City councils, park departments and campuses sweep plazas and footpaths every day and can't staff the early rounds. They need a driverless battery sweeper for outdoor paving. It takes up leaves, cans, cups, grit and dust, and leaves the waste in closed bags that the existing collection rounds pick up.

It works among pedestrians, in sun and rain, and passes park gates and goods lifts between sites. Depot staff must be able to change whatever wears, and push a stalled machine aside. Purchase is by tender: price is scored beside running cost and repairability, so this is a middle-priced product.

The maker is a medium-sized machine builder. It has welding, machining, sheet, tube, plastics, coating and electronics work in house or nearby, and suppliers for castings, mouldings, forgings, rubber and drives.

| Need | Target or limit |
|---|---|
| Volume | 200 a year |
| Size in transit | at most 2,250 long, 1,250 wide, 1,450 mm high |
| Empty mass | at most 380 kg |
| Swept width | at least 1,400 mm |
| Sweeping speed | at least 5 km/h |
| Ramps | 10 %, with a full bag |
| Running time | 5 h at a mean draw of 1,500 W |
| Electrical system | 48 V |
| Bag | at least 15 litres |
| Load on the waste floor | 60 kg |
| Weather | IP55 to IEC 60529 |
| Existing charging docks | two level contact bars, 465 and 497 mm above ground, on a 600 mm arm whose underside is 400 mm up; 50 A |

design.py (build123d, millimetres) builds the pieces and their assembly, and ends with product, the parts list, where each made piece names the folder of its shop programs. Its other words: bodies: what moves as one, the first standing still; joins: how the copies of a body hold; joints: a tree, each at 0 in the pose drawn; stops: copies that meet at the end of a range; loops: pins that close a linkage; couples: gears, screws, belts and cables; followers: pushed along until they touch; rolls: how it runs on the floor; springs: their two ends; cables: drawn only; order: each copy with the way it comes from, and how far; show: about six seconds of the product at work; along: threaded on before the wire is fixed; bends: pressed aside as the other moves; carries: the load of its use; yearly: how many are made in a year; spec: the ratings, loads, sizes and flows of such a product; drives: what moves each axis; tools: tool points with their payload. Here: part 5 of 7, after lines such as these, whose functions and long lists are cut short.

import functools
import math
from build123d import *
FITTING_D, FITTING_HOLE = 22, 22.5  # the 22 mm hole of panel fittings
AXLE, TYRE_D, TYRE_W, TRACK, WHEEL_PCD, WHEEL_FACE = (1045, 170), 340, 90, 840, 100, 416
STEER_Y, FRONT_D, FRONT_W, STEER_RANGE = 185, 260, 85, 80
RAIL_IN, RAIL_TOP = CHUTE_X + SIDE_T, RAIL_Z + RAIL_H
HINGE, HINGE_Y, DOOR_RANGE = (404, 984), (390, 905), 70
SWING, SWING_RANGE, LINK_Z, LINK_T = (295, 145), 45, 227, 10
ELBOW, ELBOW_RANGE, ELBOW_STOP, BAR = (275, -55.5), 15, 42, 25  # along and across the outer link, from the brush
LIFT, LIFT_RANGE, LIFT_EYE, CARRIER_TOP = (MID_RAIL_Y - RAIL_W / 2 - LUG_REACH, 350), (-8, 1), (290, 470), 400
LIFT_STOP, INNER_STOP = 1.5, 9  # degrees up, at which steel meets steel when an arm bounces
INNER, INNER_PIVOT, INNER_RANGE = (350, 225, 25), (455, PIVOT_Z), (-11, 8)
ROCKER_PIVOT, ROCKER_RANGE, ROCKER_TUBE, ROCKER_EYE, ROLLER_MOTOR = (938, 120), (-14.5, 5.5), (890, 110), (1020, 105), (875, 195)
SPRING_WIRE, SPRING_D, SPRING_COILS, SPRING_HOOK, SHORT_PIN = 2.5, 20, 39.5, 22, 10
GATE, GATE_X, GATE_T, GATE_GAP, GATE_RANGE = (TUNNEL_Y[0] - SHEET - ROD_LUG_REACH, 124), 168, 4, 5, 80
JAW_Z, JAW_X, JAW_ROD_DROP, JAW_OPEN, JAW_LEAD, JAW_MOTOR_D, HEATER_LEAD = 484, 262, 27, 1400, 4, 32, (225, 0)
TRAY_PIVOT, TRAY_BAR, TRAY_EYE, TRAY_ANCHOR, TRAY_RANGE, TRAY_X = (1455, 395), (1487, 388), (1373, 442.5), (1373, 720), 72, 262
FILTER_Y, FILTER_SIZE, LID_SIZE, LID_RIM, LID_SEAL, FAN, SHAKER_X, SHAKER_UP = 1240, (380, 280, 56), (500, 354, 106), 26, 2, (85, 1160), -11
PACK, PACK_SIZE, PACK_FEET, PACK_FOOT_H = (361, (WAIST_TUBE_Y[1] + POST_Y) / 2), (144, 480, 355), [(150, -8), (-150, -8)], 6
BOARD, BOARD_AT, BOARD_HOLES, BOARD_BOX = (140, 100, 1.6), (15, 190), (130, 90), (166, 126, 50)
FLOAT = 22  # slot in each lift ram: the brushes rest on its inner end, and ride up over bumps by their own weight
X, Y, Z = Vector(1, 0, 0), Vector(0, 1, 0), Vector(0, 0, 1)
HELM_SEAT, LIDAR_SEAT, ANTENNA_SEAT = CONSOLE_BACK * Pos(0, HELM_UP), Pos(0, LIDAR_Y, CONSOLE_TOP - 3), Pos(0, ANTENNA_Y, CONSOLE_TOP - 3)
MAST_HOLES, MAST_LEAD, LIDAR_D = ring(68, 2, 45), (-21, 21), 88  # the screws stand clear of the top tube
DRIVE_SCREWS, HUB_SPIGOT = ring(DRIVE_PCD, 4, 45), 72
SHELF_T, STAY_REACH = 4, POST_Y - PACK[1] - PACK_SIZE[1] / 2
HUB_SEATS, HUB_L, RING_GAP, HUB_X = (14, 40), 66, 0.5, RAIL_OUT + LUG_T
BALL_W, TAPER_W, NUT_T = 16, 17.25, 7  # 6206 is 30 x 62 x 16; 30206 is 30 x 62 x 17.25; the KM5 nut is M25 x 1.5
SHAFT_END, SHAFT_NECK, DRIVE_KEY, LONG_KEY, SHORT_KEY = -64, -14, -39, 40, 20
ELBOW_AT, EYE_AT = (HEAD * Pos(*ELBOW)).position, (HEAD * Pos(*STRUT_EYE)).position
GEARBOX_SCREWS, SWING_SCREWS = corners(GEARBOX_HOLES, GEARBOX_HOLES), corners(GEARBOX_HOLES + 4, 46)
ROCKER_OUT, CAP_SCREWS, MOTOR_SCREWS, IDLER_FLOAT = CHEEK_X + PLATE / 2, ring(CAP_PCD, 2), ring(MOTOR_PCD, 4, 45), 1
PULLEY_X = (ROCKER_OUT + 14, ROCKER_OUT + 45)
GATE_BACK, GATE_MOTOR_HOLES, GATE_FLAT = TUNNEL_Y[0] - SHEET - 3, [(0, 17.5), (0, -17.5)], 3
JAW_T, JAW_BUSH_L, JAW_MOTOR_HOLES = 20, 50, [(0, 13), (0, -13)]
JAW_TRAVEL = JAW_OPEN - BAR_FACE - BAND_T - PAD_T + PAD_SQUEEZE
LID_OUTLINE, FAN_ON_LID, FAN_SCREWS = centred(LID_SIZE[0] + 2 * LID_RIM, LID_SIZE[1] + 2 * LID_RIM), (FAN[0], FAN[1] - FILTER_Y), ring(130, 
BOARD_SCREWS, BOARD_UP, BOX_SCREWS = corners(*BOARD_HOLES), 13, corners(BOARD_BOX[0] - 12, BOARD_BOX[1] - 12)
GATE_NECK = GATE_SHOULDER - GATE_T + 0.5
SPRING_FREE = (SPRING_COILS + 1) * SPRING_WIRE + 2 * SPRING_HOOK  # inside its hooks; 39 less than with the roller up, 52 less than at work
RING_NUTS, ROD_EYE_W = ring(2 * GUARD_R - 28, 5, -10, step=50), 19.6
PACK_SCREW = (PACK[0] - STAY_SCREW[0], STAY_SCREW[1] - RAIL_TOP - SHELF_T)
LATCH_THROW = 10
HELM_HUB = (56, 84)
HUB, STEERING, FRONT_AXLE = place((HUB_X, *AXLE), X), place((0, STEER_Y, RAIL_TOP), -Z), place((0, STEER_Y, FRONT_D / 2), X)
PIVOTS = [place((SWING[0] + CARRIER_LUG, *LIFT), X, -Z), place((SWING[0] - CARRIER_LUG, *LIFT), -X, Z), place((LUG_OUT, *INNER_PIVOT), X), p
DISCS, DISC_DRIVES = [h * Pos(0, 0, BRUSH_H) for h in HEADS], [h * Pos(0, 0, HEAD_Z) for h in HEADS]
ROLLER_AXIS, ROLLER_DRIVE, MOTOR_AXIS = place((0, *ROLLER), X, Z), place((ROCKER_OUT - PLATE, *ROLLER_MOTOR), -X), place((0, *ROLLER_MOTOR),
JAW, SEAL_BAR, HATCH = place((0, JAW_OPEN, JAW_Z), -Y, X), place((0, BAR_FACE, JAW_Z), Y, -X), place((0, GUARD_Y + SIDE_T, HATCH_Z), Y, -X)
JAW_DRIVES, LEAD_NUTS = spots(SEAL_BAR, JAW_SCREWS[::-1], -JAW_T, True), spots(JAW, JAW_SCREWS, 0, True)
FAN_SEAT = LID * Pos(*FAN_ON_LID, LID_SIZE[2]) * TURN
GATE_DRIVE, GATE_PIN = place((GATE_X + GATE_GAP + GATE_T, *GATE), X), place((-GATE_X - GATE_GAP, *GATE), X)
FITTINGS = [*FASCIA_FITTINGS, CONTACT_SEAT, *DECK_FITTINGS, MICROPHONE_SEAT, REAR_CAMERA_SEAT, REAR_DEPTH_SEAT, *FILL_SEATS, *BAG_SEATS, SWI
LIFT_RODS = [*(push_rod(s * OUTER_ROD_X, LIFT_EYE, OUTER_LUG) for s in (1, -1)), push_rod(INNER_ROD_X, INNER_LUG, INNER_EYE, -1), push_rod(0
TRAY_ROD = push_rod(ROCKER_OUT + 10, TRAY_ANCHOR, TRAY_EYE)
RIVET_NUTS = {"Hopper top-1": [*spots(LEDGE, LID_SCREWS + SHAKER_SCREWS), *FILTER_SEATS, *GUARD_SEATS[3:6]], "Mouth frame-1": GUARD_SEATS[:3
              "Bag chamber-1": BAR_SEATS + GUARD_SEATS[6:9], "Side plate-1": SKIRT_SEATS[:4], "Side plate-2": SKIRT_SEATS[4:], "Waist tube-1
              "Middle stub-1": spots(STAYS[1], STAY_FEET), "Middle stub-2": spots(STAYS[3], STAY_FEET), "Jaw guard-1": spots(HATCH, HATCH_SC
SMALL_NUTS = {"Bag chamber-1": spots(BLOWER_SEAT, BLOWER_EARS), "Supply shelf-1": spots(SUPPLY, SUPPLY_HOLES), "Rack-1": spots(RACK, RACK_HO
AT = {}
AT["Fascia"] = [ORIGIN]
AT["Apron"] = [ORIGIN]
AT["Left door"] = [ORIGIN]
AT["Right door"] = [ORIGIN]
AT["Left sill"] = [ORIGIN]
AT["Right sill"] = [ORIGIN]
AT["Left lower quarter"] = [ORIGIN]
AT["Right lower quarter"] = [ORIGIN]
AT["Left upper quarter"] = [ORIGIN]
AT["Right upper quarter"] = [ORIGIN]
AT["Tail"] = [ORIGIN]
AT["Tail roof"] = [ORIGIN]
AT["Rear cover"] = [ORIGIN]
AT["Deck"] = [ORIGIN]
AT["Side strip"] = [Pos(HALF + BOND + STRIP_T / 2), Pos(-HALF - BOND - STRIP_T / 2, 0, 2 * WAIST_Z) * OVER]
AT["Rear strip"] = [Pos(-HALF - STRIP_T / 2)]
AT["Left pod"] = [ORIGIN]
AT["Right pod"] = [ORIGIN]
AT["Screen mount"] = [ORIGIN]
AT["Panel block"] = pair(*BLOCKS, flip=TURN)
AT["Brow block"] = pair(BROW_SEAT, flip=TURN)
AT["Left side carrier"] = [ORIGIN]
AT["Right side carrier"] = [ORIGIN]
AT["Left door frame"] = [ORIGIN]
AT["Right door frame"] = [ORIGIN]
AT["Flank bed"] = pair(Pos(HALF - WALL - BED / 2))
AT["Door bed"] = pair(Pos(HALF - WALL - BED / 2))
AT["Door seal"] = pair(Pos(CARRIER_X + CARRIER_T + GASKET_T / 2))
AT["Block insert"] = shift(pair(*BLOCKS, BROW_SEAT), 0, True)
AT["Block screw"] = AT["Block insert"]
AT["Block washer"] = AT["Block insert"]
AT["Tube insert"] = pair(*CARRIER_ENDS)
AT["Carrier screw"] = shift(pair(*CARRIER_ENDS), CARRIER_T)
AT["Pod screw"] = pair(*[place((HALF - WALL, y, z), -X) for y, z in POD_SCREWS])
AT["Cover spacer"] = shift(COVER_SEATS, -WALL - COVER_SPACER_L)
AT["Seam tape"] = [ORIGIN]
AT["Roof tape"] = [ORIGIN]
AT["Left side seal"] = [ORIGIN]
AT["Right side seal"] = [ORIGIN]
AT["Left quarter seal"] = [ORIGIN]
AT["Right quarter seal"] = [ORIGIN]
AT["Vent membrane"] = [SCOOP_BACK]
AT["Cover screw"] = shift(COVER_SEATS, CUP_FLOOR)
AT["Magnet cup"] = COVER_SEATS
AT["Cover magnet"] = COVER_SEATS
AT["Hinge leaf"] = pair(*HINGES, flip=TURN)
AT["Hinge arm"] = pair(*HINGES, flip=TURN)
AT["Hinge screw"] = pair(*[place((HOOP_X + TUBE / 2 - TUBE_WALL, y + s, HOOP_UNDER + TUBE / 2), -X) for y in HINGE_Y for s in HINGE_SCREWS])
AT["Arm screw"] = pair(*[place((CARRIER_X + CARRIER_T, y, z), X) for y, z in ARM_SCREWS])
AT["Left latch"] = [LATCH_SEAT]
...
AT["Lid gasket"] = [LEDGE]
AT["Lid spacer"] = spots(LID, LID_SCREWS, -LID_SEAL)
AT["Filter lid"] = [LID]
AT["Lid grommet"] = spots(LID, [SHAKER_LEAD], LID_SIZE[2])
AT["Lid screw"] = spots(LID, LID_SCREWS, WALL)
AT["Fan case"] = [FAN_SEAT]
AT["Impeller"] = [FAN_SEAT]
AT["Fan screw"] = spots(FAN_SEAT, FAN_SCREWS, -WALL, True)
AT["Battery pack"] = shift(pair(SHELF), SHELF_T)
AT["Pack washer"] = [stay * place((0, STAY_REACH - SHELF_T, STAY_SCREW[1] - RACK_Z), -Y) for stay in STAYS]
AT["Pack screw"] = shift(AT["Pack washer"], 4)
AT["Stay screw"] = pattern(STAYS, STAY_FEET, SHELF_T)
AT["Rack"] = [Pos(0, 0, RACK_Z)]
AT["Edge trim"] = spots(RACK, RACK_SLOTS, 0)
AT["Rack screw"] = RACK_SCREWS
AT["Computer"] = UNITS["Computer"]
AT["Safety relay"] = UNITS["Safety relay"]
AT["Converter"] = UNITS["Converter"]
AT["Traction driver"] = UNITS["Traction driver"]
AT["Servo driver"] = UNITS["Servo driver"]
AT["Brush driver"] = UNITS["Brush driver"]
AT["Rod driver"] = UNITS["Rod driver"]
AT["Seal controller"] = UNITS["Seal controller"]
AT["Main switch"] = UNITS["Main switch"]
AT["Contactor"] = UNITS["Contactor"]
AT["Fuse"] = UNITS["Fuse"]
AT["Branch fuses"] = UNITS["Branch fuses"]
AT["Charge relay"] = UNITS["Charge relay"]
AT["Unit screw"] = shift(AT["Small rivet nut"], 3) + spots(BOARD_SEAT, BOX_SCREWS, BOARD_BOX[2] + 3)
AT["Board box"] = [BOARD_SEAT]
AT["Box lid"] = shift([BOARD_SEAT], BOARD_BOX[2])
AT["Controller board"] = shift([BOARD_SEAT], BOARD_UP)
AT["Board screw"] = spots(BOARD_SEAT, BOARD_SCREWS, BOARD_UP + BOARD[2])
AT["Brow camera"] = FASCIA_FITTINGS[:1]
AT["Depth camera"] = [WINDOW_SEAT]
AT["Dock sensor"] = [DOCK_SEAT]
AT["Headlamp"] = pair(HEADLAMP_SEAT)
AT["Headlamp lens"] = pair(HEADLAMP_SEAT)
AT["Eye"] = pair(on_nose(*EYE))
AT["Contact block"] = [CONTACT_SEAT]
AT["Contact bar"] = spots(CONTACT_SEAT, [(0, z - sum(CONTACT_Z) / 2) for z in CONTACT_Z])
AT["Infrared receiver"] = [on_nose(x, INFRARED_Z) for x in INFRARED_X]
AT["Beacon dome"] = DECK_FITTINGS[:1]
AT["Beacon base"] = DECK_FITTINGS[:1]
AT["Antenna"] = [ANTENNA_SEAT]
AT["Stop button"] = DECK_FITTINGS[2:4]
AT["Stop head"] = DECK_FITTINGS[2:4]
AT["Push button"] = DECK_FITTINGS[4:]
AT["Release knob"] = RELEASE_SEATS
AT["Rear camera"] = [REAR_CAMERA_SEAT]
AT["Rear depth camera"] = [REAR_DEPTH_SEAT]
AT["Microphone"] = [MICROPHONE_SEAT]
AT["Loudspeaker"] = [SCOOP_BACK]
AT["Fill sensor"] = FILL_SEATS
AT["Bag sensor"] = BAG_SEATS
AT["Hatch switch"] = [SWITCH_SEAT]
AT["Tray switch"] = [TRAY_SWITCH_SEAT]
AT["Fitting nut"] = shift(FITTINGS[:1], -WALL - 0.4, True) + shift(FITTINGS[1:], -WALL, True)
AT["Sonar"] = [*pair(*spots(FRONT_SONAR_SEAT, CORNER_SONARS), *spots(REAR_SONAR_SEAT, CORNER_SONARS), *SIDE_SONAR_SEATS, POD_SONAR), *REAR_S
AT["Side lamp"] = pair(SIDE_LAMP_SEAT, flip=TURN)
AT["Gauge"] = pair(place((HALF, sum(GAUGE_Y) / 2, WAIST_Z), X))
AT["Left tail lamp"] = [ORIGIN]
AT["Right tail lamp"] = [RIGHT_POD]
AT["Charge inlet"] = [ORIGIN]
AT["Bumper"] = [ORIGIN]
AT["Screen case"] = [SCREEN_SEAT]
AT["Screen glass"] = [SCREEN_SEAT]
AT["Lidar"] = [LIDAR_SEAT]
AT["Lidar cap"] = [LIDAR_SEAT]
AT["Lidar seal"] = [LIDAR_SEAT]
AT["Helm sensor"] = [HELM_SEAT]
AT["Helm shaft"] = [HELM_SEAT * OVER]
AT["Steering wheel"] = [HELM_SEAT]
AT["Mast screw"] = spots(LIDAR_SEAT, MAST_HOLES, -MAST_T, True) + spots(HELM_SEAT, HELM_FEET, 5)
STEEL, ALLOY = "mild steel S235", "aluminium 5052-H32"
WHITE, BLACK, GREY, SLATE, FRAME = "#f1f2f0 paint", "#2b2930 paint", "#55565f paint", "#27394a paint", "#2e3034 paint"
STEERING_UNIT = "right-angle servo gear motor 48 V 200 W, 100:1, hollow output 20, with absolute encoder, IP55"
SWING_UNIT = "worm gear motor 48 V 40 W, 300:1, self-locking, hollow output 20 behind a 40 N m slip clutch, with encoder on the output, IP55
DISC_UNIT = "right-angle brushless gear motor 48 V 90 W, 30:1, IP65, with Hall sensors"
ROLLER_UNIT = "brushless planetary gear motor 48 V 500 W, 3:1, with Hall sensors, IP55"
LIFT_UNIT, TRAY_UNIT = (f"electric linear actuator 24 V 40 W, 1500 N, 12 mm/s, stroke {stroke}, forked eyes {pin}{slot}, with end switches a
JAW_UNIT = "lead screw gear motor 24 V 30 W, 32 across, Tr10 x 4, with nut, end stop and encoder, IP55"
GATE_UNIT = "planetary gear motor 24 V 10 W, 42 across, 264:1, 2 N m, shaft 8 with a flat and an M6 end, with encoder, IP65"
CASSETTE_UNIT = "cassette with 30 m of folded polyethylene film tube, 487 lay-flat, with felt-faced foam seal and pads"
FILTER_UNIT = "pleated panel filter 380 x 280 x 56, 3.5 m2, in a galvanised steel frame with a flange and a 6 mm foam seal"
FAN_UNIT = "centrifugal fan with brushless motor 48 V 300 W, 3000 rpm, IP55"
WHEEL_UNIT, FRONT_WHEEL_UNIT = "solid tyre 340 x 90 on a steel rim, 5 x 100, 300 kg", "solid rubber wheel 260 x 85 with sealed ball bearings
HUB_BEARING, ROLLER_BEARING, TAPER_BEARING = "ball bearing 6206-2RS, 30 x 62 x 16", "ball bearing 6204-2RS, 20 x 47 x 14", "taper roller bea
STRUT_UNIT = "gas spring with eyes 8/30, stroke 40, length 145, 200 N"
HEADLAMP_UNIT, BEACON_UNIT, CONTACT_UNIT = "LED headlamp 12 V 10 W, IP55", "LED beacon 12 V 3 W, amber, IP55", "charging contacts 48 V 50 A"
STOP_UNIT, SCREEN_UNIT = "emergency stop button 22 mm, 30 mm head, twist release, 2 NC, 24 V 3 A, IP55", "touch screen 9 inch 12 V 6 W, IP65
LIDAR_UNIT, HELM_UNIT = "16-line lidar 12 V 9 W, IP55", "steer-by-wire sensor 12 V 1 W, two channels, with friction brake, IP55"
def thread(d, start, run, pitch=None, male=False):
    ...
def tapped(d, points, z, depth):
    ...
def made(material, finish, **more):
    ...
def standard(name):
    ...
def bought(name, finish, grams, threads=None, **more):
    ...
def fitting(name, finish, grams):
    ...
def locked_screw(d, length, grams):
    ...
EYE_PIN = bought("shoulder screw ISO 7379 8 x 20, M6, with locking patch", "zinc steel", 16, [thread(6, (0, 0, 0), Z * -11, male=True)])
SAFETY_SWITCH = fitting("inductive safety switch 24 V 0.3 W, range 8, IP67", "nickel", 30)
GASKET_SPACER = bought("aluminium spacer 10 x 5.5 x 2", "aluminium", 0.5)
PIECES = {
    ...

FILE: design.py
    "Steering stem": made("structural steel S355", "black paint", threads=[thread(25, (0, 0, SHAFT_NECK), Z * (HUB_SEATS[0] - TAPER_W - 1.5 - SHAFT_NECK), 1.5, True)]),
    "Fork crown": made(STEEL, FRAME),
    "Fork leg": made(STEEL, FRAME),
    "Taper cup": bought(TAPER_BEARING, "ground steel", 76),
    "Taper cone": bought(TAPER_BEARING, "ground steel", 154),
    "Steering gearmotor": bought(STEERING_UNIT, "aluminium", 5250, tapped(8, DRIVE_SCREWS, 0, 14)),
    "Steering output": bought(STEERING_UNIT, "steel", 245),
    "Front wheel": bought(FRONT_WHEEL_UNIT, "black rubber", 4600, material="rubber NR"),
    "Front wheel sleeve": bought(FRONT_WHEEL_UNIT, "zinc steel", 255),
    "Front axle bolt": standard("ISO4762 M16x140"),
    "Front axle nut": standard("ISO7040 M16"),
    "Pivot bush": bought("flanged polymer bush 12 x 14 x 9", "grey plastic", 1, material="PA6"),
    "Pivot screw": bought("shoulder screw ISO 7379 12 x 10, M10, with locking patch", "blackened steel", 34, [thread(10, (0, 0, 0), Z * -16, male=True)]),
    "Floating screw": bought("shoulder screw ISO 7379 12 x 16, M10, with locking patch", "blackened steel", 39, [thread(10, (0, 0, 0), Z * -16, male=True)]),
    "Lift rod case": bought(LIFT_UNIT, "aluminium", 680),
    "Lift rod ram": bought(LIFT_UNIT, "chrome", 200),
    "Tray rod case": bought(TRAY_UNIT, "aluminium", 780),
    "Tray rod ram": bought(TRAY_UNIT, "chrome", 360),
    "Rod pin": EYE_PIN,
    "Tray pin": bought("shoulder screw ISO 7379 10 x 20, M8, with locking patch", "zinc steel", 27, [thread(8, (0, 0, 0), Z * -13, male=True)]),
    "Short pin": bought("shoulder screw ISO 7379 8 x 10, M6, with locking patch", "zinc steel", 12, [thread(6, (0, 0, 0), Z * -11, male=True)]),
    "Rod pin nut": standard("ISO7040 M6"),
    "Carrier cheek": made(STEEL, FRAME),
    "Carrier lever": made(STEEL, FRAME),
    "Carrier top": made(STEEL, FRAME),
    "Swing tube": made("structural steel S355", FRAME),
    "Swing bush": bought("flanged polymer bush 25 x 28 x 21.5", "grey plastic", 5, material="PA6"),
    "Swing shaft": made("structural steel S355", "black paint"),
    "Inner link": made(STEEL, "black paint"),
    "Swing gearmotor": bought(SWING_UNIT, SLATE, 2300),
    "Swing output": bought(SWING_UNIT, "steel", 400),
    "Swing drive screw": standard("ISO4762 M6x80"),
    "Outer link": made(STEEL, "black paint"),
    "Motor bracket": made(STEEL, "black paint"),
    "Strut lug": made(STEEL, "black paint"),
    "Elbow bush": bought("flanged polymer bush 16 x 18 x 12", "grey plastic", 1.2, material="PA6"),
    "Elbow pin": made("structural steel S355", "black paint"),
    "Stop screw": locked_screw(8, 10, 9),
    "Strut tube": bought(STRUT_UNIT, "#c4d6cc paint", 150),
    "Strut rod": bought(STRUT_UNIT, "chrome", 50),
    "Strut pin": EYE_PIN,
    "Guard": made(ALLOY, "#3a3c40 paint"),
    "Guard ring": bought("safety edge 24 V, bent to a 286 ring, with M4 nuts, IP55", "#2c2e33 rubber", 260, tapped(4, RING_NUTS, 0, -9), material="rubber EPDM"),
    "Guard screw": standard("ISO7380 M4x10"),
    "Disc gearmotor": bought(DISC_UNIT, "#4c5866 paint", 2400, tapped(6, GEARBOX_SCREWS, 0, 12)),
    "Disc shaft": bought(DISC_UNIT, "steel", 400, tapped(8, [(0, 0)], -23, 20)),
    "Disc drive screw": standard("ISO7380 M6x16"),
    "Brush hub": made("aluminium 6061-T6", "aluminium"),
    "Disc brush": bought("side brush 400, polypropylene bristles on a 230 disc", "#1b1a20 plastic", 1500, material="PP"),
    "Brush screw": locked_screw(6, 25, 7),
    "End washer": bought("thick washer DIN 6340 M8, 8.4 x 23 x 4", "zinc steel", 11),
    "End screw": locked_screw(8, 20, 13),
    "Inner cheek": made(STEEL, FRAME),
    "Inner deck": made(STEEL, FRAME),
    "Cross tube": made(STEEL, FRAME),
    "Inner lever": made(STEEL, FRAME),
    "Rocker": made(STEEL, FRAME),
    "Rocker lever": made(STEEL, FRAME),
    "Spring lever": made(STEEL, FRAME),
    "Rocker spring": bought(f"extension spring {SPRING_WIRE} x {SPRING_D}, free length {SPRING_FREE:.0f}, 1.7 N/mm, initial tension 28 N, with hooks", "stainless steel", 88, material="stainless steel 304"),
    "Bearing cap": made("aluminium 6061-T6", "aluminium"),
    "Idler cap": made("aluminium 6061-T6", "aluminium"),
    "Cap screw": standard("ISO4762 M8x14"),
    "Roller bearing outer": bought(ROLLER_BEARING, "ground steel", 72),
    "Roller bearing inner": bought(ROLLER_BEARING, "ground steel", 35),
    "Roller shaft": made("steel C45", "zinc steel"),
    "Roller brush": bought("half shell of a split roller brush 280 x 540, four rows of polypropylene bristles", "#d8d860 plastic", 2100, material="PP"),
    "Roller screw": locked_screw(6, 30, 8),
    "Pulley key": bought("parallel key DIN 6885 A 6 x 6 x 20", "steel", 5),
    "Roller gearmotor": bought(ROLLER_UNIT, "black paint", 4900, tapped(6, MOTOR_SCREWS, 0, 14)),
    "Roller motor shaft": bought(ROLLER_UNIT, "steel", 310, tapped(8, [(0, 0)], 1 - PULLEY_X[1], 20)),
    "Roller motor screw": standard("ISO7380 M6x20"),
    "Roller motor washer": bought("thick washer DIN 6340 M6, 6.4 x 17 x 3", "zinc steel", 4.5),
    "Motor pulley": bought("timing pulley HTD 5M, 28 teeth, 15 mm belt, bore 20, keyway", "aluminium", 90),
    "Roller pulley": bought("timing pulley HTD 5M, 56 teeth, 15 mm belt, bore 20, keyway", "aluminium", 330),
    "Belt": bought("timing belt HTD 5M, 15 wide, 665 long", "black rubber", 40, material="rubber CR"),
    "Belt guard": made("ABS", "black plastic"),
    "Belt guard spacer": bought("aluminium spacer 10 x 5.5 x 60", "aluminium", 9),
    "Belt guard screw": standard("ISO4762 M5x70"),
    "Flap": made("rubber NR", "black rubber"),
    "Flap strip": made(STEEL, "zinc steel"),
    "Front flap": made("rubber NR", "black rubber"),
    "Front strip": made(STEEL, "zinc steel"),
    "Skirt": made("rubber NR", "#c8143c rubber"),
    "Skirt strip": made(STEEL, "zinc steel"),
    "Flap screw": standard("ISO7380 M5x16"),
    "Gate": made(STEEL, "zinc steel"),
    "Gate screw": standard("ISO7380 M5x12"),
    "Gate gearmotor": bought(GATE_UNIT, "steel", 380, tapped(4, GATE_MOTOR_HOLES, 0, 8)),
    "Gate shaft": bought(GATE_UNIT, "steel", 30, [thread(6, (0, 0, GATE_NECK), Z * -10, male=True)]),
    "Gate nut": standard("ISO7040 M6"),
    "Gate motor screw": standard("ISO7380 M4x10"),
    "Jaw": made("aluminium 6061-T6", "aluminium"),
    "Seal bar": made("aluminium 6061-T6", "aluminium"),
    "Bar gasket": made("foam", "black rubber"),
    "Bar spacer": GASKET_SPACER,
    "Jaw bush": bought("dry-running polymer bush 12 x 16 x 50, for dust and grit", "grey plastic", 6, material="PA6"),
    "Heater band": bought("impulse sealing bar 48 V 300 W, 500 long, two seams and a cutting wire, with thermistor and thermal fuse, on a mica backing", "#b08a50 plastic", 260),
    "Band screw": standard("ISO7380 M5x35"),
    "Jaw pad": bought("silicone sponge pad 500 x 30 x 3, self-adhesive", "#a03828 rubber", 20, material="silicone"),
    "Jaw guard": made(STEEL, BLACK),
    "Guard gasket": made("foam", "black rubber"),
    "Guard spacer": GASKET_SPACER,
    "Jaw guard screw": standard("ISO7380 M5x16"),
    "Hatch": made(ALLOY, "aluminium"),
    "Hatch gasket": made("foam", "black rubber"),
    "Thumb screw": bought("knurled shoulder thumb screw M5 x 12, shoulder 8 x 7, stainless", "stainless steel", 30, [thread(5, (0, 0, 0), Z * -12, male=True)]),
    "Guide rod": made("stainless steel 303", "stainless steel"),
    "Guide screw": standard("ISO4762 M6x12"),
    "Jaw gearmotor": bought(JAW_UNIT, "steel", 480, tapped(4, JAW_MOTOR_HOLES, 0, 8)),
    "Lead screw": bought(JAW_UNIT, "stainless steel", 190),
    "Lead nut": bought(JAW_UNIT, "bronze", 60),
    "Lead nut screw": standard("ISO4026 M5x10"),
    "Jaw motor screw": standard("ISO7380 M4x25"),
    "Film cassette": bought(CASSETTE_UNIT, "#55585c plastic", 1600, material="PP"),
    "Cassette seal": bought(CASSETTE_UNIT, "black rubber", 8, material="foam"),
    "Cassette pad": bought(CASSETTE_UNIT, "black rubber", 3, material="foam"),
    "Floor liner": made("stainless steel 304", "stainless steel"),
    "Blower": bought("brushless blower 48 V 40 W, 1500 Pa, IP65", "black plastic", 330),
    "Tray hood": made(STEEL, BLACK),
    "Tray side": made(STEEL, BLACK),
    "Tray bar": made(STEEL, BLACK),
    "Tray lever": made(STEEL, BLACK),
    "Tray cheek": made(STEEL, BLACK),
    "Tray seal": bought("sealing safety edge 24 V, EPDM bulb 18, self-adhesive, IP55", "black rubber", 270, material="rubber EPDM"),
    "Filter": bought(FILTER_UNIT, "#6f9fd0 plastic", 2100),

    "Filter seal": bought(FILTER_UNIT, "black rubber", 20, material="foam"),
    "Shaker frame": made(STEEL, "black paint"),
    "Rubber mount": bought("rubber mount 20 x 30, M5 stud and M5 socket, 45 Shore A", "black rubber", 18, [thread(5, (0, 0, 0), Z * -10, male=True), *tapped(5, [(0, 0)], SHAKER_UP, -8)], material="rubber NR"),
    "Shaker motor": bought("vibration motor 24 V 30 W, IP55", "aluminium", 520),
    "Shaker screw": locked_screw(5, 10, 3),
    "Lid gasket": made("foam", "black rubber"),
    "Lid spacer": GASKET_SPACER,
    "Filter lid": made("ABS", "grey plastic"),
    "Lid grommet": bought("rubber grommet for an 8 mm hole and a 5 mm cable", "black rubber", 0.5, material="rubber EPDM"),
    "Lid screw": standard("ISO7380 M5x16"),
    "Fan case": bought(FAN_UNIT, "black paint", 2600, tapped(5, FAN_SCREWS, 0, 9)),
    "Impeller": bought(FAN_UNIT, "aluminium", 600),
    "Fan screw": standard("ISO7380 M5x10"),
    "Battery pack": bought("LiFePO4 battery pack 48 V 100 Ah in a sealed IP67 case, with touch-proof IP67 plugs, BMS on CAN, thermistors and 63 A breaker", "#2b4a78 paint", 43000, [thread(8, (s * PACK_SIZE[1] / 2, *PACK_SCREW), X * -16 * s) for s in (1, -1)]),
    "Pack washer": bought("thick washer DIN 6340 M8, 8.4 x 23 x 4", "zinc steel", 11),
    "Pack screw": standard("ISO4762 M8x20"),
    "Stay screw": standard("ISO7380 M5x16"),
    "Rack": made("galvanised steel DX51D", "zinc steel"),
    "Edge trim": bought("nylon edge trim for 2 mm sheet, cut to length", "black plastic", 4, material="PA6"),
    "Rack screw": standard("ISO7380 M5x12"),
    "Computer": bought("fanless navigation computer 12 V 45 W with inertial unit and sound, IP65", "black paint", 1800),
    "Safety relay": bought("two-channel safety controller 24 V 3 W, nine inputs, with 15 A power contacts and three safe outputs, IP65", "yellow plastic", 680),
    "Converter": bought("DC-DC converter 48 V to 24 V 15 A and 12 V 12 A, IP65", "aluminium", 900),
    "Traction driver": bought("two-axis brushless motor driver 48 V 2 x 40 A, CAN, with two-channel safe torque off, and brake outputs fed only from its 24 V safety input, IP65", "aluminium", 1000),
    "Servo driver": bought("three-axis brushless motor driver 48 V 3 x 25 A, CAN, IP65", "aluminium", 800),
    "Brush driver": bought("three-axis brushless motor driver 48 V 3 x 6 A, CAN, IP65", "aluminium", 400),
    "Rod driver": bought("five-channel DC motor driver 24 V 5 x 5 A, CAN, with position inputs and a safe enable for two channels, IP65", "aluminium", 420),
    "Seal controller": bought("impulse sealing controller 48 V 10 A, CAN, with a safe enable, an auxiliary output and four sensor sockets, IP65", "aluminium", 480),
    "Main switch": bought("two-pole battery isolator 48 V 125 A, lockable, in a case, IP65", "red plastic", 420),
    "Contactor": bought("two-pole contactor 48 V 150 A, 24 V coil, with precharge, IP65", "black plastic", 600),
    "Fuse": bought("fuses 80 A and 15 A, 80 V, and a minus bar, in a sealed holder, IP65", "black plastic", 260),
    "Branch fuses": bought("fuses 60 A, 50 A and 3 x 15 A, 80 V, and a minus bar, in a sealed holder, IP65", "black plastic", 380),
    "Charge relay": bought("two-pole charge relay 48 V for two feeds, with 50 A fuses and an interlock contact, closed only by a charger, IP65", "black plastic", 560),
    "Unit screw": standard("ISO4762 M4x12"),
    "Board box": bought("die-cast aluminium box 166 x 126 x 50 with board bosses, IP65", "aluminium", 420, tapped(4, BOX_SCREWS, BOARD_BOX[2], -12) + tapped(3, BOARD_SCREWS, BOARD_UP, -7)),
    "Box lid": bought("gasketed clear lid with two split cable entry strips, for the 166 x 126 box, IP65", "clear", 130, material="PC"),
    "Controller board": made("FR4", "green plastic"),
    "Board screw": standard("ISO4762 M3x6"),
    "Brow camera": fitting("wide-angle camera 12 V 2 W, IP55", "black plastic", 60),
    "Depth camera": fitting("depth camera 12 V 4 W, IP55", "#3c6e5c plastic", 130),
    "Dock sensor": fitting("docking and drop sensor 12 V 1 W, IP55", "black plastic", 40),
    "Headlamp": fitting(HEADLAMP_UNIT, "chrome", 260),
    "Headlamp lens": bought(HEADLAMP_UNIT, "clear", 40, material="PC"),
    "Eye": fitting("stereo camera 12 V 3 W, IP55", "#34343a plastic", 140),
    "Contact block": fitting(CONTACT_UNIT, "#2a2a30 plastic", 60),
    "Contact bar": bought(CONTACT_UNIT, "nickel", 105),
    "Infrared receiver": bought("infrared dock receiver 5 V 0.05 W, bedded in sealant, IP55", "black plastic", 3),
    "Beacon dome": bought(BEACON_UNIT, "#f08a24 plastic", 60),
    "Beacon base": fitting(BEACON_UNIT, "black plastic", 50),
    "Antenna": fitting("satellite and radio antenna 5 V 0.5 W, IP55", GREY, 160),
    "Stop button": fitting(STOP_UNIT, "yellow plastic", 45),
    "Stop head": bought(STOP_UNIT, "red plastic", 12),
    "Push button": fitting("push button 22 mm, 24 V 2 A, IP55", "stainless steel", 25),
    "Release knob": fitting("twist-lock pull knob with Bowden cable, 22 mm mounting", "yellow plastic", 180),
    "Rear camera": fitting("rear camera 12 V 2 W, IP55", "black plastic", 40),
    "Rear depth camera": fitting("time-of-flight safety camera 12 V 4 W, field 100 x 75 degrees, IP67", "#c3c8ce plastic", 90),
    "Microphone": fitting("microphone 5 V 0.1 W, IP65", "black plastic", 15),
    "Loudspeaker": bought("active loudspeaker 12 V 10 W, 95 dB at 1 m, IP65", "black plastic", 190),
    "Fill sensor": fitting("ultrasonic level sensor 24 V 0.5 W, 8 degree beam, IP67", "black plastic", 30),
    "Bag sensor": fitting("ultrasonic sensor 24 V 0.5 W, flush, one of a through-beam pair, IP67", "black plastic", 25),
    "Hatch switch": SAFETY_SWITCH,
    "Tray switch": SAFETY_SWITCH,
    "Fitting nut": bought("hex lock nut M22x1, 26 across flats, 2.5 high", "nickel", 4, [thread(FITTING_D, (0, 0, 0), Z * 2.5, 1)]),
    "Sonar": bought("ultrasonic sensor 12 V 0.2 W, bedded in sealant, IP55", "black plastic", 8),
    "Side lamp": bought("LED side lamp 12 V 3 W, IP55", "#c3c8ce plastic", 150),
    "Gauge": bought("LED charge gauge 12 V 1 W, self-adhesive, IP55", "#b9c8b0 plastic", 20),
    "Left tail lamp": bought("LED tail lamp 12 V 3 W, left, IP55", "#c9ced6 plastic", 45),
    "Right tail lamp": bought("LED tail lamp 12 V 3 W, right, IP55", "#f0502c plastic", 45),
    "Charge inlet": bought("touch-proof charging inlet 48 V 50 A with pilot contact and locking flap, IP55", WHITE, 280),
    "Bumper": bought("safety edge 24 V, self-adhesive, bent to the nose, IP55", "black rubber", 210, material="rubber EPDM"),
    "Screen case": bought(SCREEN_UNIT, "black plastic", 380),
    "Screen glass": bought(SCREEN_UNIT, "#2478b4 plastic", 120),
    "Lidar": bought(LIDAR_UNIT, "#142c5a plastic", 700, tapped(6, MAST_HOLES, 0, 12)),
    "Lidar cap": bought(LIDAR_UNIT, "aluminium", 140),
    "Lidar seal": bought("EPDM sealing collar 86 x 100 x 3, self-adhesive", "black rubber", 6, material="rubber EPDM"),
    "Helm sensor": bought(HELM_UNIT, "black paint", 650),
    "Helm shaft": bought(HELM_UNIT, "steel", 190, tapped(8, [(0, 0)], 1 - HELM_HUB[1], 20)),
    "Steering wheel": bought("steering wheel 250, polyurethane on steel, bore 20, keyway", "#1c1c1e plastic", 800),
    "Mast screw": standard("ISO4762 M6x16"),
}
for piece, entry in PIECES.items():
    if "bought" not in entry:
        entry["folder"] = piece.lower().replace(" ", "_")


# ---- Bodies, joins, joints and drives

def c(name, *numbers):
    """Copies of a piece by their numbers; all of them if none is given."""
    return [f"{name}-{k}" for k in numbers or range(1, len(AT[name]) + 1)]


def one(name, number=1):
    return f"{name}-{number}"


def every(*names):
    return [copy for name in names for copy in c(name)]


def share(name, k, of=2):
    """The k-th of equal shares of a piece's copies: 0 is the left half, 1 the right."""
    each = len(AT[name]) // of
    return c(name)[k * each:(k + 1) * each]


def halves(k, *names):
    return [copy for name in names for copy in share(name, k)]


def pivot(part, k, *which):
    """A pivot's lug, bush or screw."""
    row = c(f"Pivot {part}") + (c(f"Floating {part}") if part != "bush" else [])
    if part == "lug":
        row = [*row[:3], one("Rocker lug"), *row[3:-1], one("Floating rocker lug"), row[-1]]
    return [row[len(PIVOTS) * k + i] for i in which]


def nuts_in(name, table, *sheets):
    """The rivet nuts that are set in these sheets."""
    return [nut for nut, sheet in zip(c(name), (sheet for sheet, seats in table.items() for _ in seats)) if sheet in sheets]


def spot_of(copy):
    name, _, number = copy.rpartition("-")
    return AT[name][int(number) - 1]


BODIES, JOINS, JOINTS, LOOPS, COUPLES, FOLLOWERS, STOPS, DRIVES = {"frame": c("Main rail")}, [], [], [], [], [], [], []
RUNS = {}  # each push rod's travel to its lowered or shut end, to its raised or open end, and to where new bristles touch the floor
TOUCH = {"outer": -4.8, "inner": -3.3, "roller": -6.3}  # degrees, the outer arms swung out; the rest of each range gives pressure and makes up for wear


def join(kind, firsts, seconds):
    """Joins copies one to one, or many to one."""
    firsts, seconds = ([x] if isinstance(x, str) else x for x in (firsts, seconds))
    JOINS.extend([firsts[i * len(firsts) // n], seconds[i * len(seconds) // n], kind] for n in [max(len(firsts), len(seconds))] for i in range(n))


def joint(name, on, members, at, axis, kind="hinge", **more):
    BODIES[name] = members
    JOINTS.append({"name": name, "type": kind, "on": on, "moves": name, "at": list(Vector(at)), "axis": list(Vector(axis).normalized()), **more})


def drive(name, by, rated, peak, speed, **more):
    DRIVES.append({"joint": name, "by": by, "rated": rated, "peak": peak, "speed": speed, **more})


def rod_length(eyes, pivot_at, angle, moving):
    """How far a push rod runs out when the link that carries one of its eyes turns about +x."""
    ends = [eye.position - Vector(0, *pivot_at) for eye in eyes]
    turned = ends[moving].rotate(Axis.X, angle)
    return (turned - ends[1 - moving]).length - (ends[1] - ends[0]).length


def push_rod_drive(name, on, to, case, ram, eyes, pivot_at, angles, moving, floating=None, stop=None):
    """With stop, an angle and two copies, the arm's float ends where these meet."""
    RUNS[name] = [round(rod_length(eyes, pivot_at, a, moving), 1) for a in angles]
    tip, way, holder = eyes[1].position, eyes[1].position - eyes[0].position, name
    joint(f"{name} case", on, [case], eyes[0].position, X)
    joint(name, f"{name} case", [ram], tip, way, "slide", range=sorted(RUNS[name][:2]))
    if floating:  # the pin in the ram's slot
        holder, free = f"{name} float", round(rod_length(eyes, pivot_at, stop[0], moving) - RUNS[name][0], 2) if stop else FLOAT
        STOPS.extend([{"joint": f"{holder}.slide", "at": free, "between": stop[1]}] if stop else [])
        joint(holder, name, floating, tip, way, "turn-slide", about=list(X), range={"slide": [0, free], "turn": [-180, 180]}, after={name: RUNS[name][0]})
        FOLLOWERS.append({"joint": f"{holder}.slide", "between": [floating[0], ram], "toward": -1})
    LOOPS.append({"between": [holder, to], "at": list(tip), "axis": list(X)})
    drive(name, [case, ram], 1500, 1500, 12, brake=True)  # no brake, but a self-locking screw


def disc(name, on, k):
    joint(name, on, [*(one(n, k + 1) for n in ("Disc shaft", "Brush hub", "Disc brush", "End washer", "End screw")), *share("Brush screw", k, 4)], DISCS[k].position, Z)
    drive(name, [one("Disc gearmotor", k + 1), one("Disc shaft", k + 1)], 8, 16, 540)


def pin(number):
    return [one("Rod pin", number), one("Rod pin nut", number)]


HANDS = [(0, "left", 1), (1, "right", -1)]
INNER_ARMS = every("Inner cheek", "Inner deck", "Inner lever") + c("Cross tube", 1)
ROCKERS = every("Rocker", "Rocker lever", "Spring lever") + c("Cross tube", 2)
TRAY = every("Tray hood", "Tray side", "Tray bar", "Tray lever", "Tray cheek", "Tray seal")

joint("steering", "frame", every("Steering stem", "Fork crown", "Fork leg", "Taper cone", "Steering output", "Front wheel sleeve", "Front axle bolt", "Front axle nut") + c("Shaft nut", 3) + c("Drive key", 3), STEERING.position, Z, range=[-STEER_RANGE, STEER_RANGE])
drive("steering", every("Steering gearmotor", "Steering output"), 45, 110, 45)
joint("front wheel", "steering", c("Front wheel"), FRONT_AXLE.position, X)
joint("inner arms", "frame", INNER_ARMS + c("Disc gearmotor", 2, 4) + share("Disc drive screw", 1, 4) + share("Disc drive screw", 3, 4) + pivot("bush", 0, 2) + pivot("bush", 1, 2), (0, *INNER_PIVOT), -X)
push_rod_drive("inner lift", "frame", "inner arms", one("Lift rod case", 3), one("Lift rod ram", 3), LIFT_RODS[2], INNER_PIVOT, [-a for a in (*INNER_RANGE, TOUCH["inner"])], 1, pin(6))
joint("rockers", "frame", ROCKERS + every("Bearing cap", "Idler cap", "Cap screw", "Roller bearing outer", "Roller gearmotor", "Roller motor screw", "Roller motor washer", "Belt", "Belt guard", "Belt guard spacer", "Belt guard screw") + c("Short pin", 1) + pivot("bush", 0, 3) + pivot("bush", 1, 3), (0, *ROCKER_PIVOT), -X)
push_rod_drive("roller lift", "frame", "rockers", one("Lift rod case", 4), one("Lift rod ram", 4), LIFT_RODS[3], ROCKER_PIVOT, [-a for a in (*ROCKER_RANGE, TOUCH["roller"])], 1, pin(8))
joint("roller motor", "rockers", every("Roller motor shaft", "Motor pulley") + c("End washer", 8) + c("End screw", 8), MOTOR_AXIS.position, -X)
joint("roller", "rockers", every("Roller shaft", "Roller brush", "Roller screw", "Pulley key", "Roller pulley", "Roller bearing inner") + c("End washer", 7) + c("End screw", 7), ROLLER_AXIS.position, -X)
COUPLES.append({"follows": "roller", "drive": "roller motor", "between": every("Roller pulley", "Motor pulley"), "belt": one("Belt")})
drive("roller motor", every("Roller gearmotor", "Roller motor shaft"), 4.5, 9, 6000)
joint("gate", "frame", every("Gate", "Gate screw", "Gate shaft", "Gate nut") + c("Front flap", 1, 2, 3) + c("Front strip", 1, 2, 3), GATE_DRIVE.position, -X, range=[0, GATE_RANGE])  # it lifts when the depth camera has seen a can or cup ahead
drive("gate", every("Gate gearmotor", "Gate shaft"), 2, 4, 90)
joint("tray", "frame", TRAY + pivot("bush", 0, 4) + pivot("bush", 1, 4) + c("Tray pin", 2), (0, *TRAY_PIVOT), X)  # its safety edge stops the rod at a touch, all round the rim
push_rod_drive("tray rod", "frame", "tray", one("Tray rod case"), one("Tray rod ram"), TRAY_ROD, TRAY_PIVOT, (0, TRAY_RANGE), 1)
joint("fan", "frame", c("Impeller"), FAN_SEAT.position, Z)
drive("fan", every("Fan case", "Impeller"), 0.95, 1.9, 18000)
joint("jaw", "frame", every("Jaw", "Jaw bush", "Jaw pad", "Lead nut", "Lead nut screw"), JAW.position, -Y, "slide", range=[0, JAW_TRAVEL])
joint("steering wheel", "frame", every("Helm shaft", "Steering wheel") + c("End washer", 9) + c("End screw", 9), HELM_SEAT.position, Plane(HELM_SEAT).z_dir, holds_by=every("Helm sensor", "Helm shaft"))

for k, hand, s in HANDS:
    n, wheel, carrier, swing, elbow, screw, door = k + 1, *(f"{hand} {x}" for x in ("wheel", "carrier", "swing", "elbow", "jaw screw", "door"))
    joint(wheel, "frame", halves(k, "Axle", "Bearing spacer", "Hub bearing inner", "Traction output", "Rim", "Tyre", "Wheel bolt", "Wheel cap") + c("Shaft nut", n) + c("Drive key", n), (s * WHEEL_FACE, *AXLE), X)
    drive(wheel, halves(k, "Traction gearmotor", "Traction output"), 55, 140, 560, brake=True)
    joint(carrier, "frame", halves(k, "Carrier cheek", "Carrier lever", "Carrier top", "Swing tube", "Swing bush", "Swing gearmotor", "Swing drive screw") + pivot("bush", k, 0, 1) + pin(2 * k + 1), (s * SWING[0], *LIFT), -X)
    push_rod_drive(f"{hand} lift", carrier, "frame", one("Lift rod case", n), one("Lift rod ram", n), LIFT_RODS[k], LIFT, [-a for a in (*LIFT_RANGE, TOUCH["outer"])], 0, pin(2 * n), (-LIFT_STOP, [one("Carrier cheek", n), one("Front rail")]))
    joint(swing, carrier, halves(k, "Swing shaft", "Inner link", "Swing output", "Elbow pin", "Stop screw") + c("Drive key", 3 + n) + c("End washer", 4 + n, 9 + n) + c("End screw", 4 + n, 9 + n) + c("Strut pin", 2 * n), (s * SWING[0], SWING[1], LINK_Z), Z * s, range=[0, SWING_RANGE])
    drive(swing, halves(k, "Swing gearmotor", "Swing output"), 18, 40, 45, brake=True)  # no brake, but a self-locking worm
    joint(elbow, swing, halves(k, "Outer link", "Motor bracket", "Strut lug", "Elbow bush", "Guard", "Guard ring", "Guard screw") + c("Disc gearmotor", 2 * k + 1) + share("Disc drive screw", 2 * k, 4) + c("Strut pin", 2 * k + 1), (s * ELBOW_AT.X, ELBOW_AT.Y, LINK_Z), Z * s, range=[0, ELBOW_RANGE])
    STOPS += [{"joint": elbow, "at": at, "between": [one("Outer link", n), stop]} for at, stop in zip((0, ELBOW_RANGE), share("Stop screw", k))]
    eye, anchor = (AT[name][k].position for name in ("Strut tube", "Strut rod"))
    joint(f"{hand} strut", elbow, c("Strut tube", n), eye, Z)
    joint(f"{hand} strut rod", f"{hand} strut", c("Strut rod", n), anchor, anchor - eye, "slide", range=[-37, 3])
    LOOPS.append({"between": [f"{hand} strut rod", swing], "at": list(anchor), "axis": list(Z)})
    disc(f"{hand} outer brush", elbow, 2 * k)
    disc(f"{hand} inner brush", "inner arms", 2 * k + 1)
    joint(screw, "frame", c("Lead screw", n), JAW_DRIVES[k].position, Y)
    COUPLES.append({"follows": screw, "drive": "jaw", "ratio": 360 / JAW_LEAD, "between": halves(k, "Lead screw", "Lead nut"), "unit": True})
    drive("jaw", halves(k, "Jaw gearmotor", "Lead screw"), 150, 400, 30)  # the driver keeps both screws in step
    joint(door, "frame", every(*(f"{hand.title()} {x}" for x in ("door", "door frame", "latch", "side seal"))) + halves(k, "Door bed", "Hinge arm", "Arm screw", "Side lamp"), (s * HINGE[0], HINGE_Y[0], HINGE[1]), Y * -s, range=[0, DOOR_RANGE], after={f"{hand} latch": LATCH_THROW}, holds_by=[share("Hinge leaf", k)[0], share("Hinge arm", k)[0]])
    joint(f"{hand} latch", door, c("Latch bolt", n), AT["Latch bolt"][k].position, Z, "slide", range=[0, LATCH_THROW], holds_by="hand")  # the latch's own spring shoots the bolt

# Welds are MIG fillets. Every seam of chute, hopper and bag chamber is welded all along, in short back steps, and proved tight before it is coated; other sheets are stitched
WELDS = [("Main rail", "Middle rail"), ("Nose rail", "Middle rail"), ("Nose rail", "Front rail"), ("Nose rail", "Steering plate"), ("Axle plate", "Main rail"), ("Side plate", "Main rail"), ("Side plate", "Rear rail"),
         ("Side plate", "Chute roof"), ("Side plate", "Hopper top"), ("Side plate", "Chute floor"), ("Side plate", "Bag chamber"), ("Side plate", "Hopper slope"), ("Front post", "Main rail"), ("Middle post", "Main rail"),
         ("Rear post", "Side plate"), ("Middle post", "Top tube"), ("Rear post", "Tail stub"), ("Middle stub", "Middle post"), ("Rear stub", "Side plate"), ("Mast", "Top tube"),
         ("Column", "Mast"), ("Pack shelf", "Main rail"), ("Steering stem", "Fork crown"), ("Fork leg", "Fork crown"), ("Carrier cheek", "Swing tube"), ("Carrier lever", "Swing tube"), ("Carrier cheek", "Carrier top"),
         ("Carrier lever", "Carrier top"), ("Swing shaft", "Inner link"), ("Elbow pin", "Inner link"), ("Loom hanger", "Main rail"), ("Anchor boss", "Anchor plate"), ("Outer link", "Motor bracket"), ("Outer link", "Strut lug"), ("Inner cheek", "Inner deck"), ("Tray side", "Tray hood"), ("Tray side", "Tray bar"),
         ("Tray lever", "Tray bar"), ("Tray cheek", "Tray bar"), ("Side plate", "Mouth frame"), ("Side slope", "Side plate"), ("Cassette rail", "Bag chamber"), ("Mast plate", "Mast"), ("Helm plate", "Column"),
         ("Chute roof", "Hopper top"), ("Chute floor", "Bag chamber"), ("Bag chamber", "Mouth frame"), ("Hopper slope", "Bag chamber"), ("Sill stay", "Main rail"), ("Sill stay", "Pack shelf"), ("Supply shelf", "Chute roof"), ("Cover spacer", "Jaw guard")]
for first, second in WELDS:
    join("weld", c(first), c(second))
for others in (c("Front rail"), c("Waist tube", 1), c("Top tube"), c("Tail stub"), c("Bumper bar")):
    join("weld", every("Left hoop", "Right hoop"), others)
join("weld", every("Front post", "Supply shelf"), one("Waist tube", 2))
join("weld", c("Dock stay"), one("Waist tube"))
join("weld", c("Rod lug"), [one("Waist tube"), one("Waist tube"), one("Steering plate"), one("Rear rail")])
join("weld", every("Tapped lug", "Gate lug"), every("Rear rail", "Chute roof", "Chute roof"))
join("weld", c("Fitting lug"), c("Waist tube", 2, 2) + c("Side plate", 2))
join("weld", c("Guard lug"), c("Side plate"))
join("weld", c("Anchor plate"), one("Side plate"))
join("weld", every("Inner cheek", "Inner lever"), one("Cross tube", 1))
join("weld", every("Rocker", "Rocker lever", "Spring lever"), one("Cross tube", 2))

PRESSED = [("Hub bearing inner", "Axle"), ("Taper cone", "Steering stem"), ("Hub seal", "Hub housing"), ("Swing bush", "Swing tube"), ("Elbow bush", "Outer link"), ("Roller bearing inner", "Roller shaft"),
           ("Jaw bush", "Jaw"), ("Wheel cap", "Axle")]
for first, second in PRESSED:
    join("press", c(first), c(second))
join("press", c("Drive key") + c("Pulley key"), every("Axle", "Steering stem", "Swing shaft", "Roller shaft"))
GLUED = [("Jaw pad", "Jaw"), ("Hatch gasket", "Hatch"), ("Guard gasket", "Jaw guard"), ("Bar gasket", "Seal bar"), ("Floor liner", "Bag chamber"), ("Loudspeaker", "Deck"),
         ("Tray seal", "Tray hood"), ("Cover magnet", "Rear cover"), ("Roof tape", "Tail roof"), ("Vent membrane", "Deck"), ("Lidar seal", "Deck")]
for first, second in GLUED:
    join("glue", c(first), c(second))
join("magnet", c("Cover magnet"), c("Magnet cup"))
# Cable bushes, grommet and edge trim catch behind the sheet with lips that aren't drawn
join("press", every("Cable bush", "Loom bush", "Lid grommet"), every("Left side carrier", "Right side carrier", "Side plate", "Side plate", "Loom hanger", "Filter lid"))
join("press", c("Edge trim"), c("Rack"))
# Rivet nuts are set with a tool; the bulge behind the sheet isn't drawn
for name, table in (("Rivet nut", RIVET_NUTS), ("Small rivet nut", SMALL_NUTS)):
    for sheet in table:
        join("crimp", nuts_in(name, table, sheet), sheet)
join("glue", c("Seam tape"), every("Fascia", "Deck"))
join("glue", c("Infrared receiver"), c("Fascia"))
join("glue", c("Bumper"), c("Apron"))
join("glue", c("Screen mount"), every("Deck", "Screen case"))
join("glue", c("Rear strip") + c("Charge inlet"), c("Right upper quarter"))


def sonars(k, *which):
    """0, 1: front corner; 2, 3: rear corner; 4, 5: side strip; 6: pod; 7, 8: rear flank."""
    return [one("Sonar", 7 * k + i + 1 if i < 7 else 2 * k + i + 8) for i in which]


for k, hand, s in HANDS:
    n, Hand = k + 1, hand.title()
    door, frame, latch, sill, lower, upper, carrier, pod = (one(f"{Hand} {x}") for x in ("door", "door frame", "latch", "sill", "lower quarter", "upper quarter", "side carrier", "pod"))
    blocks = halves(k, "Panel block", "Brow block")
    join("weld", pivot("lug", k, *range(5)), [one("Middle rail")] * 2 + [one("Main rail", n)] * 2 + [one("Side plate", n)])
    join("press", pivot("bush", k, *range(5)), [*halves(k, "Carrier cheek", "Carrier lever", "Inner cheek", "Rocker"), one(("Tray lever", "Tray cheek")[k])])
    join("weld", share("Tube insert", k), [*c("Waist tube"), one("Middle stub", n), one("Top tube"), one("Rear stub", n)])
    join("press", share("Block insert", k), blocks)  # knurled and melted in
    join("glue", blocks, every("Apron", "Fascia", "Deck", "Deck", "Tail roof", "Fascia"))
    join("glue", [carrier, sill, lower, upper], one("Flank bed", n))
    join("glue", [frame, door], one("Door bed", n))
    join("glue", [latch, one("Side lamp", n), one("Door seal", n), *every(f"{Hand} side seal", f"{Hand} quarter seal")], [frame, door, carrier, door, upper])
    join("glue", share("Edge buffer", k), halves(k, "Dock stay", "Sill stay"))
    join("glue", c("Side strip", n) + c("Gauge", n) + c(f"{Hand} tail lamp"), [sill, upper, pod])
    join("glue", sonars(k, *range(7)), [one("Apron")] * 2 + [lower] * 2 + [one("Side strip", n)] * 2 + [pod])
    join("glue", sonars(k, 7, 8), lower)


# ---- Order of assembly

PACK_OVER = RAIL_TOP + SHELF_T + PACK_SIZE[2] + 40


def put(members, way=None, travel=120):
    step = {"put": [members] if isinstance(members, str) else members}
    return {**step, "from": [round(v, 6) for v in way], "travel": travel} if way else step


def by_path(members, *moves):
    return {**put(members), "path": [list(move) for move in moves]}


def along(members, travel=40, way=1):
    """Steps that bring copies in along their own z, those of one direction together."""
    ways = {}
    for copy in members:
        ways.setdefault(tuple(round(v * way, 6) + 0 for v in Plane(spot_of(copy)).z_dir), []).append(copy)
    return [put(together, direction, travel) for direction, together in ways.items()]


def singly(members, way=None, travel=120):
    """One copy a step, along its own z if no way is given."""
    return [put(copy, way or Plane(spot_of(copy)).z_dir, travel) for copy in members]


def group(name, steps, way=None, travel=300, **more):
    return [{"group": name, "steps": steps}, {**put(f"@{name}", way, travel), **more}]


def hub_steps(k, out):
    bearings = [c("Hub bearing outer", 2 * k + i) + c("Hub bearing inner", 2 * k + i) for i in (1, 2)]
    return [put(one("Hub housing", k + 1)), put(bearings[1], out), put(one("Hub seal", k + 1), out), put(one("Axle", k + 1), out), put(one("Bearing spacer", k + 1), -out), put(bearings[0], -out), put(one("Shaft nut", k + 1), -out), *key_step(one("Drive key", k + 1))]


def key_step(copy):
    return [put(copy, Plane(spot_of(copy)).y_dir)]


def end_steps(number):
    return along(c("End washer", number)) + along(c("End screw", number))


def disc_drive_steps(k):
    return [put(c("Disc gearmotor", k + 1) + c("Disc shaft", k + 1), Z), *along(share("Disc drive screw", k, 4)), put(one("Brush hub", k + 1), -Z), *end_steps(k + 1)]


def rod_steps(number, eye, angle, *path, travel=34):
    """A push rod is hooked on by one eye and swung home."""
    turn = {"at": list(LIFT_RODS[number - 1][eye].position), "axis": list(X), "angle": angle}
    pins = c("Rod pin", 2 * number - 1, 2 * number) + c("Rod pin nut", 2 * number - 1, 2 * number)
    return [{**by_path(c("Lift rod case", number) + c("Lift rod ram", number), *path), "turn": turn}, *singly(pins, travel=travel)]


def fitting_steps(*units):
    steps = []
    for unit in units:
        unit = [unit] if isinstance(unit, str) else unit
        number = next(i + 1 for i, seat in enumerate(FITTINGS) if (seat.position - spot_of(unit[0]).position).length < 0.1)
        steps += [put(unit, Plane(FITTINGS[number - 1]).z_dir), *along(c("Fitting nut", number))]
    return steps


def block_steps(*which):
    """Bonds a panel's blocks, by their numbers on one side; the sixth is the brow block."""
    blocks = [halves(k, "Panel block", "Brow block")[i] for k in (0, 1) for i in which]
    return along(blocks, way=-1) + along([share("Block insert", k)[i] for k in (0, 1) for i in which])


def block_screws(*which):
    units = [[share(name, k)[i] for name in ("Block screw", "Block washer")] for k in (0, 1) for i in which]
    return [put(unit, Plane(spot_of(unit[0])).z_dir, 38) for unit in units]


def through_door(members, out, *last):
    """The last move is given in their own axes; the way there leads in at the door's opening and over the pack."""
    steps = []
    for copy in members:
        at = (spot_of(copy) * Pos(*last)).position
        steps.append(by_path(copy, at - spot_of(copy).position, Z * (PACK_OVER - at.Z), Y * (PACK[1] - at.Y), out * 220))
    return steps


def chassis_steps():
    steps = [put(one("Side plate", 2)), *singly(every("Bag chamber", "Hopper slope", "Chute floor"), X), put(c("Side slope"), Z), put(c("Cassette rail"), -Z, 60), *singly(every("Chute roof", "Hopper top", "Mouth frame", "Rear rail") + c("Side plate", 1), X)]
    for k, hand, s in HANDS:
        steps += singly(share("Main rail", k) + pivot("lug", k, 3, 4, 2) + halves(k, "Axle plate", "Loom hanger", "Rear post", "Rear stub"), X * s) + singly(halves(k, "Pack shelf", "Front post", "Middle post"), Z) + singly(share("Middle stub", k), X * s) + singly(share("Sill stay", k), -Z)
    steps += [put(c("Anchor plate"), X), put(c("Anchor boss"), X), put(one("Rod lug", 4), -Z), put(every("Tapped lug", "Gate lug"), -Y, 45), put(c("Middle rail"), -Y), put(pivot("lug", 0, 0, 1) + pivot("lug", 1, 0, 1), -Y), put(c("Nose rail"), -Y), put(c("Front rail"), -Y)]
    steps += singly([one("Steering plate"), one("Rod lug", 3), *c("Supply shelf"), one("Waist tube", 2), *every("Top tube", "Tail stub")], Z) + [put(one(f"{hand.title()} hoop"), X * s) for k, hand, s in HANDS]
    steps += [put(c("Bumper bar"), -Z), put(one("Waist tube"), Y, 40), put(c("Rod lug", 1, 2), -Z, 40), put(c("Dock stay"), -Y), put(c("Mast"), Z), put(c("Mast plate"), Z), put(c("Column"), Y), *along(c("Helm plate"))]
    steps += [put(c("Fitting lug", 1, 2), -Y, 40), put(one("Fitting lug", 3), -X, 40), *(put(one("Guard lug", k + 1), X * s, 40) for k, hand, s in HANDS)]
    for sheet in list(RIVET_NUTS)[:-1]:
        steps += along(nuts_in("Rivet nut", RIVET_NUTS, sheet), 22)
    nuts = nuts_in("Small rivet nut", SMALL_NUTS, "Bag chamber-1", "Supply shelf-1")
    return steps + along(every("Tube insert", "Edge buffer") + nuts + c("Cable bush", 3, 4), 22) + singly(c("Loom bush"), travel=22)


def unit_screws(sheet):
    return along([nut.replace("Small rivet nut", "Unit screw") for nut in nuts_in("Small rivet nut", SMALL_NUTS, sheet)])


ORDER = chassis_steps()
ORDER += along(c("Blower")) + unit_screws("Bag chamber-1") + fitting_steps(*every("Fill sensor", "Bag sensor", "Tray switch")) + [by_path(c("Floor liner"), Z * 20, Y * 400)]
for k, hand, s in HANDS:
    n, out = k + 1, X * s
    carrier = [put(one("Swing tube", n)), put(one("Carrier cheek", n), out), put(one("Carrier lever", n), -out), put(one("Carrier top", n), Z), *along(share("Swing bush", k)), *along(pivot("bush", k, 0, 1), 20)]
    ORDER += group(f"{hand} carrier", carrier, -Z, 400) + along(pivot("screw", k, 0, 1), 30)
ORDER += group("inner arms", [put(one("Cross tube")), put(c("Inner lever"), X), *(put(one("Inner cheek", k + 1), X * s) for k, hand, s in HANDS), put(c("Inner deck"), -Z), *along(pivot("bush", 0, 2) + pivot("bush", 1, 2)), *disc_drive_steps(1), *disc_drive_steps(3)], -Z)
ORDER += along(pivot("screw", 0, 2) + pivot("screw", 1, 2)) + rod_steps(3, 0, 12, [0, 0, 40], [0, -70, 0], [0, 0, 600])
ORDER += [put(c("Gate"), -Z), by_path(every("Gate gearmotor", "Gate shaft"), X * 24, Z * -200), *along(every("Gate motor screw", "Gate nut") + c("Short pin", 3), 25)]
ORDER += along(c("Flap")) + along(c("Flap strip")) + [put(c("Front flap"), -Z), put(c("Front strip"), -Z)] + along(share("Flap screw", 0) + c("Gate screw"))
ORDER += group("rockers", [put(one("Cross tube", 2)), put(c("Rocker lever"), X), put(c("Spring lever"), -X), *(put(one("Rocker", k + 1), X * s) for k, hand, s in HANDS), *along(pivot("bush", 0, 3) + pivot("bush", 1, 3)), put(every("Roller gearmotor", "Roller motor shaft"), -X, 70), *along(c("Roller motor washer")), *along(c("Roller motor screw"))], path=[[0, -10, 0], [0, 0, -300]])
ORDER += along(pivot("screw", 0, 3) + pivot("screw", 1, 3)) + rod_steps(4, 0, 14, [0, 0, -25], [30, 0, 0], [0, 0, -300], travel=45) + [by_path(c("Rocker spring"), X * -20, Z * -300), *along(c("Short pin", 1, 2), 25)]
ORDER += [put(c("Roller shaft"), -Z, 300)]
for k, hand, s in HANDS:
    ORDER += [put(halves(k, "Roller bearing outer", "Roller bearing inner"), X * s), put(c(("Bearing cap", "Idler cap")[k]), X * s), *along(share("Cap screw", k))]
ORDER += along(c("Skirt")) + along(c("Skirt strip")) + along(share("Flap screw", 1)) + key_step(one("Pulley key"))
ORDER += group("belt drive", [put(every("Motor pulley", "Roller pulley")), {**put(c("Belt")), "in_place": "wound"}], X) + end_steps(7) + end_steps(8)  # the belt is endless, and is laid over the pulleys
ORDER += [put(c("Belt guard spacer"), X), put(c("Belt guard"), X), *along(c("Belt guard screw"), 80)]
for k, hand, s in HANDS:
    n, out = k + 1, X * s
    ORDER += [by_path(halves(k, "Traction gearmotor", "Traction output"), out * -9, Z * -120)] + group(f"{hand} hub", hub_steps(k, out), out) + along(share("Hub screw", k, 3))
    head = [put(one("Motor bracket", n)), put(one("Outer link", n), Z), put(one("Strut lug", n), Z), *along(share("Elbow bush", k)), put(one("Guard", n), -Z), put(one("Guard ring", n), -Z), *along(share("Guard screw", k)), *disc_drive_steps(2 * k)]
    arm = [put(one("Inner link", n)), put(one("Swing shaft", n), Z), put(one("Elbow pin", n), Z), *along(share("Stop screw", k))]
    ORDER += group(f"{hand} inner link", arm, -Z) + key_step(one("Drive key", 3 + n)) + [by_path(halves(k, "Swing gearmotor", "Swing output"), [0, 0, 72], [0, 20, 0], [0, 0, 150]), *singly(share("Swing drive screw", k), travel=81), *end_steps(4 + n)] + rod_steps(n, 1, 12, [0, 70, 0], [0, 0, 150])
    ORDER += group(f"{hand} head", head, -Z) + end_steps(9 + n) + [put(halves(k, "Strut tube", "Strut rod"), (s * 0.9, -0.43, 0)), *along(share("Strut pin", k))]
fork = [put(c("Fork crown")), put(c("Fork leg"), -Z), put(c("Steering stem"), Z), put(c("Hub seal", 3), Z), put(c("Taper cup", 2) + c("Taper cone", 2), Z), put(c("Hub housing", 3), Z), put(c("Taper cup", 1) + c("Taper cone", 1), Z), put(c("Shaft nut", 3), Z), *key_step(one("Drive key", 3))]
ORDER += group("steering head", fork, -Z) + [by_path(every("Steering gearmotor", "Steering output"), Z * 70, Y * 11, Z * 300), *along(share("Hub screw", 2, 3))]
ORDER += [put(every("Front wheel", "Front wheel sleeve"), -Z), *along(c("Front axle bolt")), *along(c("Front axle nut"))]
ORDER += group("seal bar", [put(c("Seal bar")), put(c("Bar gasket"), -Y), put(c("Bar spacer"), -Y), *(put(halves(k, "Jaw gearmotor", "Lead screw"), -Y, 320) for k, hand, s in HANDS), *along(c("Jaw motor screw"))], Y, 450) + [put(c("Heater band"), Y, 320), *along(c("Band screw"))]
ORDER += group("jaw", [put(c("Jaw")), *along(c("Jaw bush") + c("Lead nut"), 60), *along(c("Jaw pad") + c("Lead nut screw"))], Y)  # the lead screws draw it on
guard = [put(c("Jaw guard")), *along(c("Cover spacer") + nuts_in("Rivet nut", RIVET_NUTS, "Jaw guard-1")), put(c("Guard gasket"), -Y), put(c("Guard spacer"), -Y), put(c("Guide rod"), -Y), *along(c("Guide screw")), *fitting_steps(one("Hatch switch"))]
ORDER += group("jaw guard", guard, Y, 330) + along(c("Jaw guard screw"))
tray = [put(c("Tray hood")), *(put(one("Tray side", k + 1), X * s) for k, hand, s in HANDS), put(c("Tray bar"), X), put(c("Tray seal"), -Y), put(c("Tray lever"), X), put(c("Tray cheek"), -X), *along(pivot("bush", 0, 4) + pivot("bush", 1, 4), 20)]
ORDER += group("tray", tray, Y) + along(pivot("screw", 0, 4) + pivot("screw", 1, 4)) + [put(every("Tray rod case", "Tray rod ram"), X), *along(c("Tray pin"))]
ORDER += along(c("Rubber mount"), 20) + group("shaker", [put(c("Shaker frame")), put(c("Shaker motor"), Z), *along(c("Shaker screw", 1, 2))], Y, 400) + along(c("Shaker screw")[2:])
ORDER += [by_path(c("Lid gasket"), [0, 0, 85], [0, 450, 0]), *along(c("Lid spacer"), 20)]
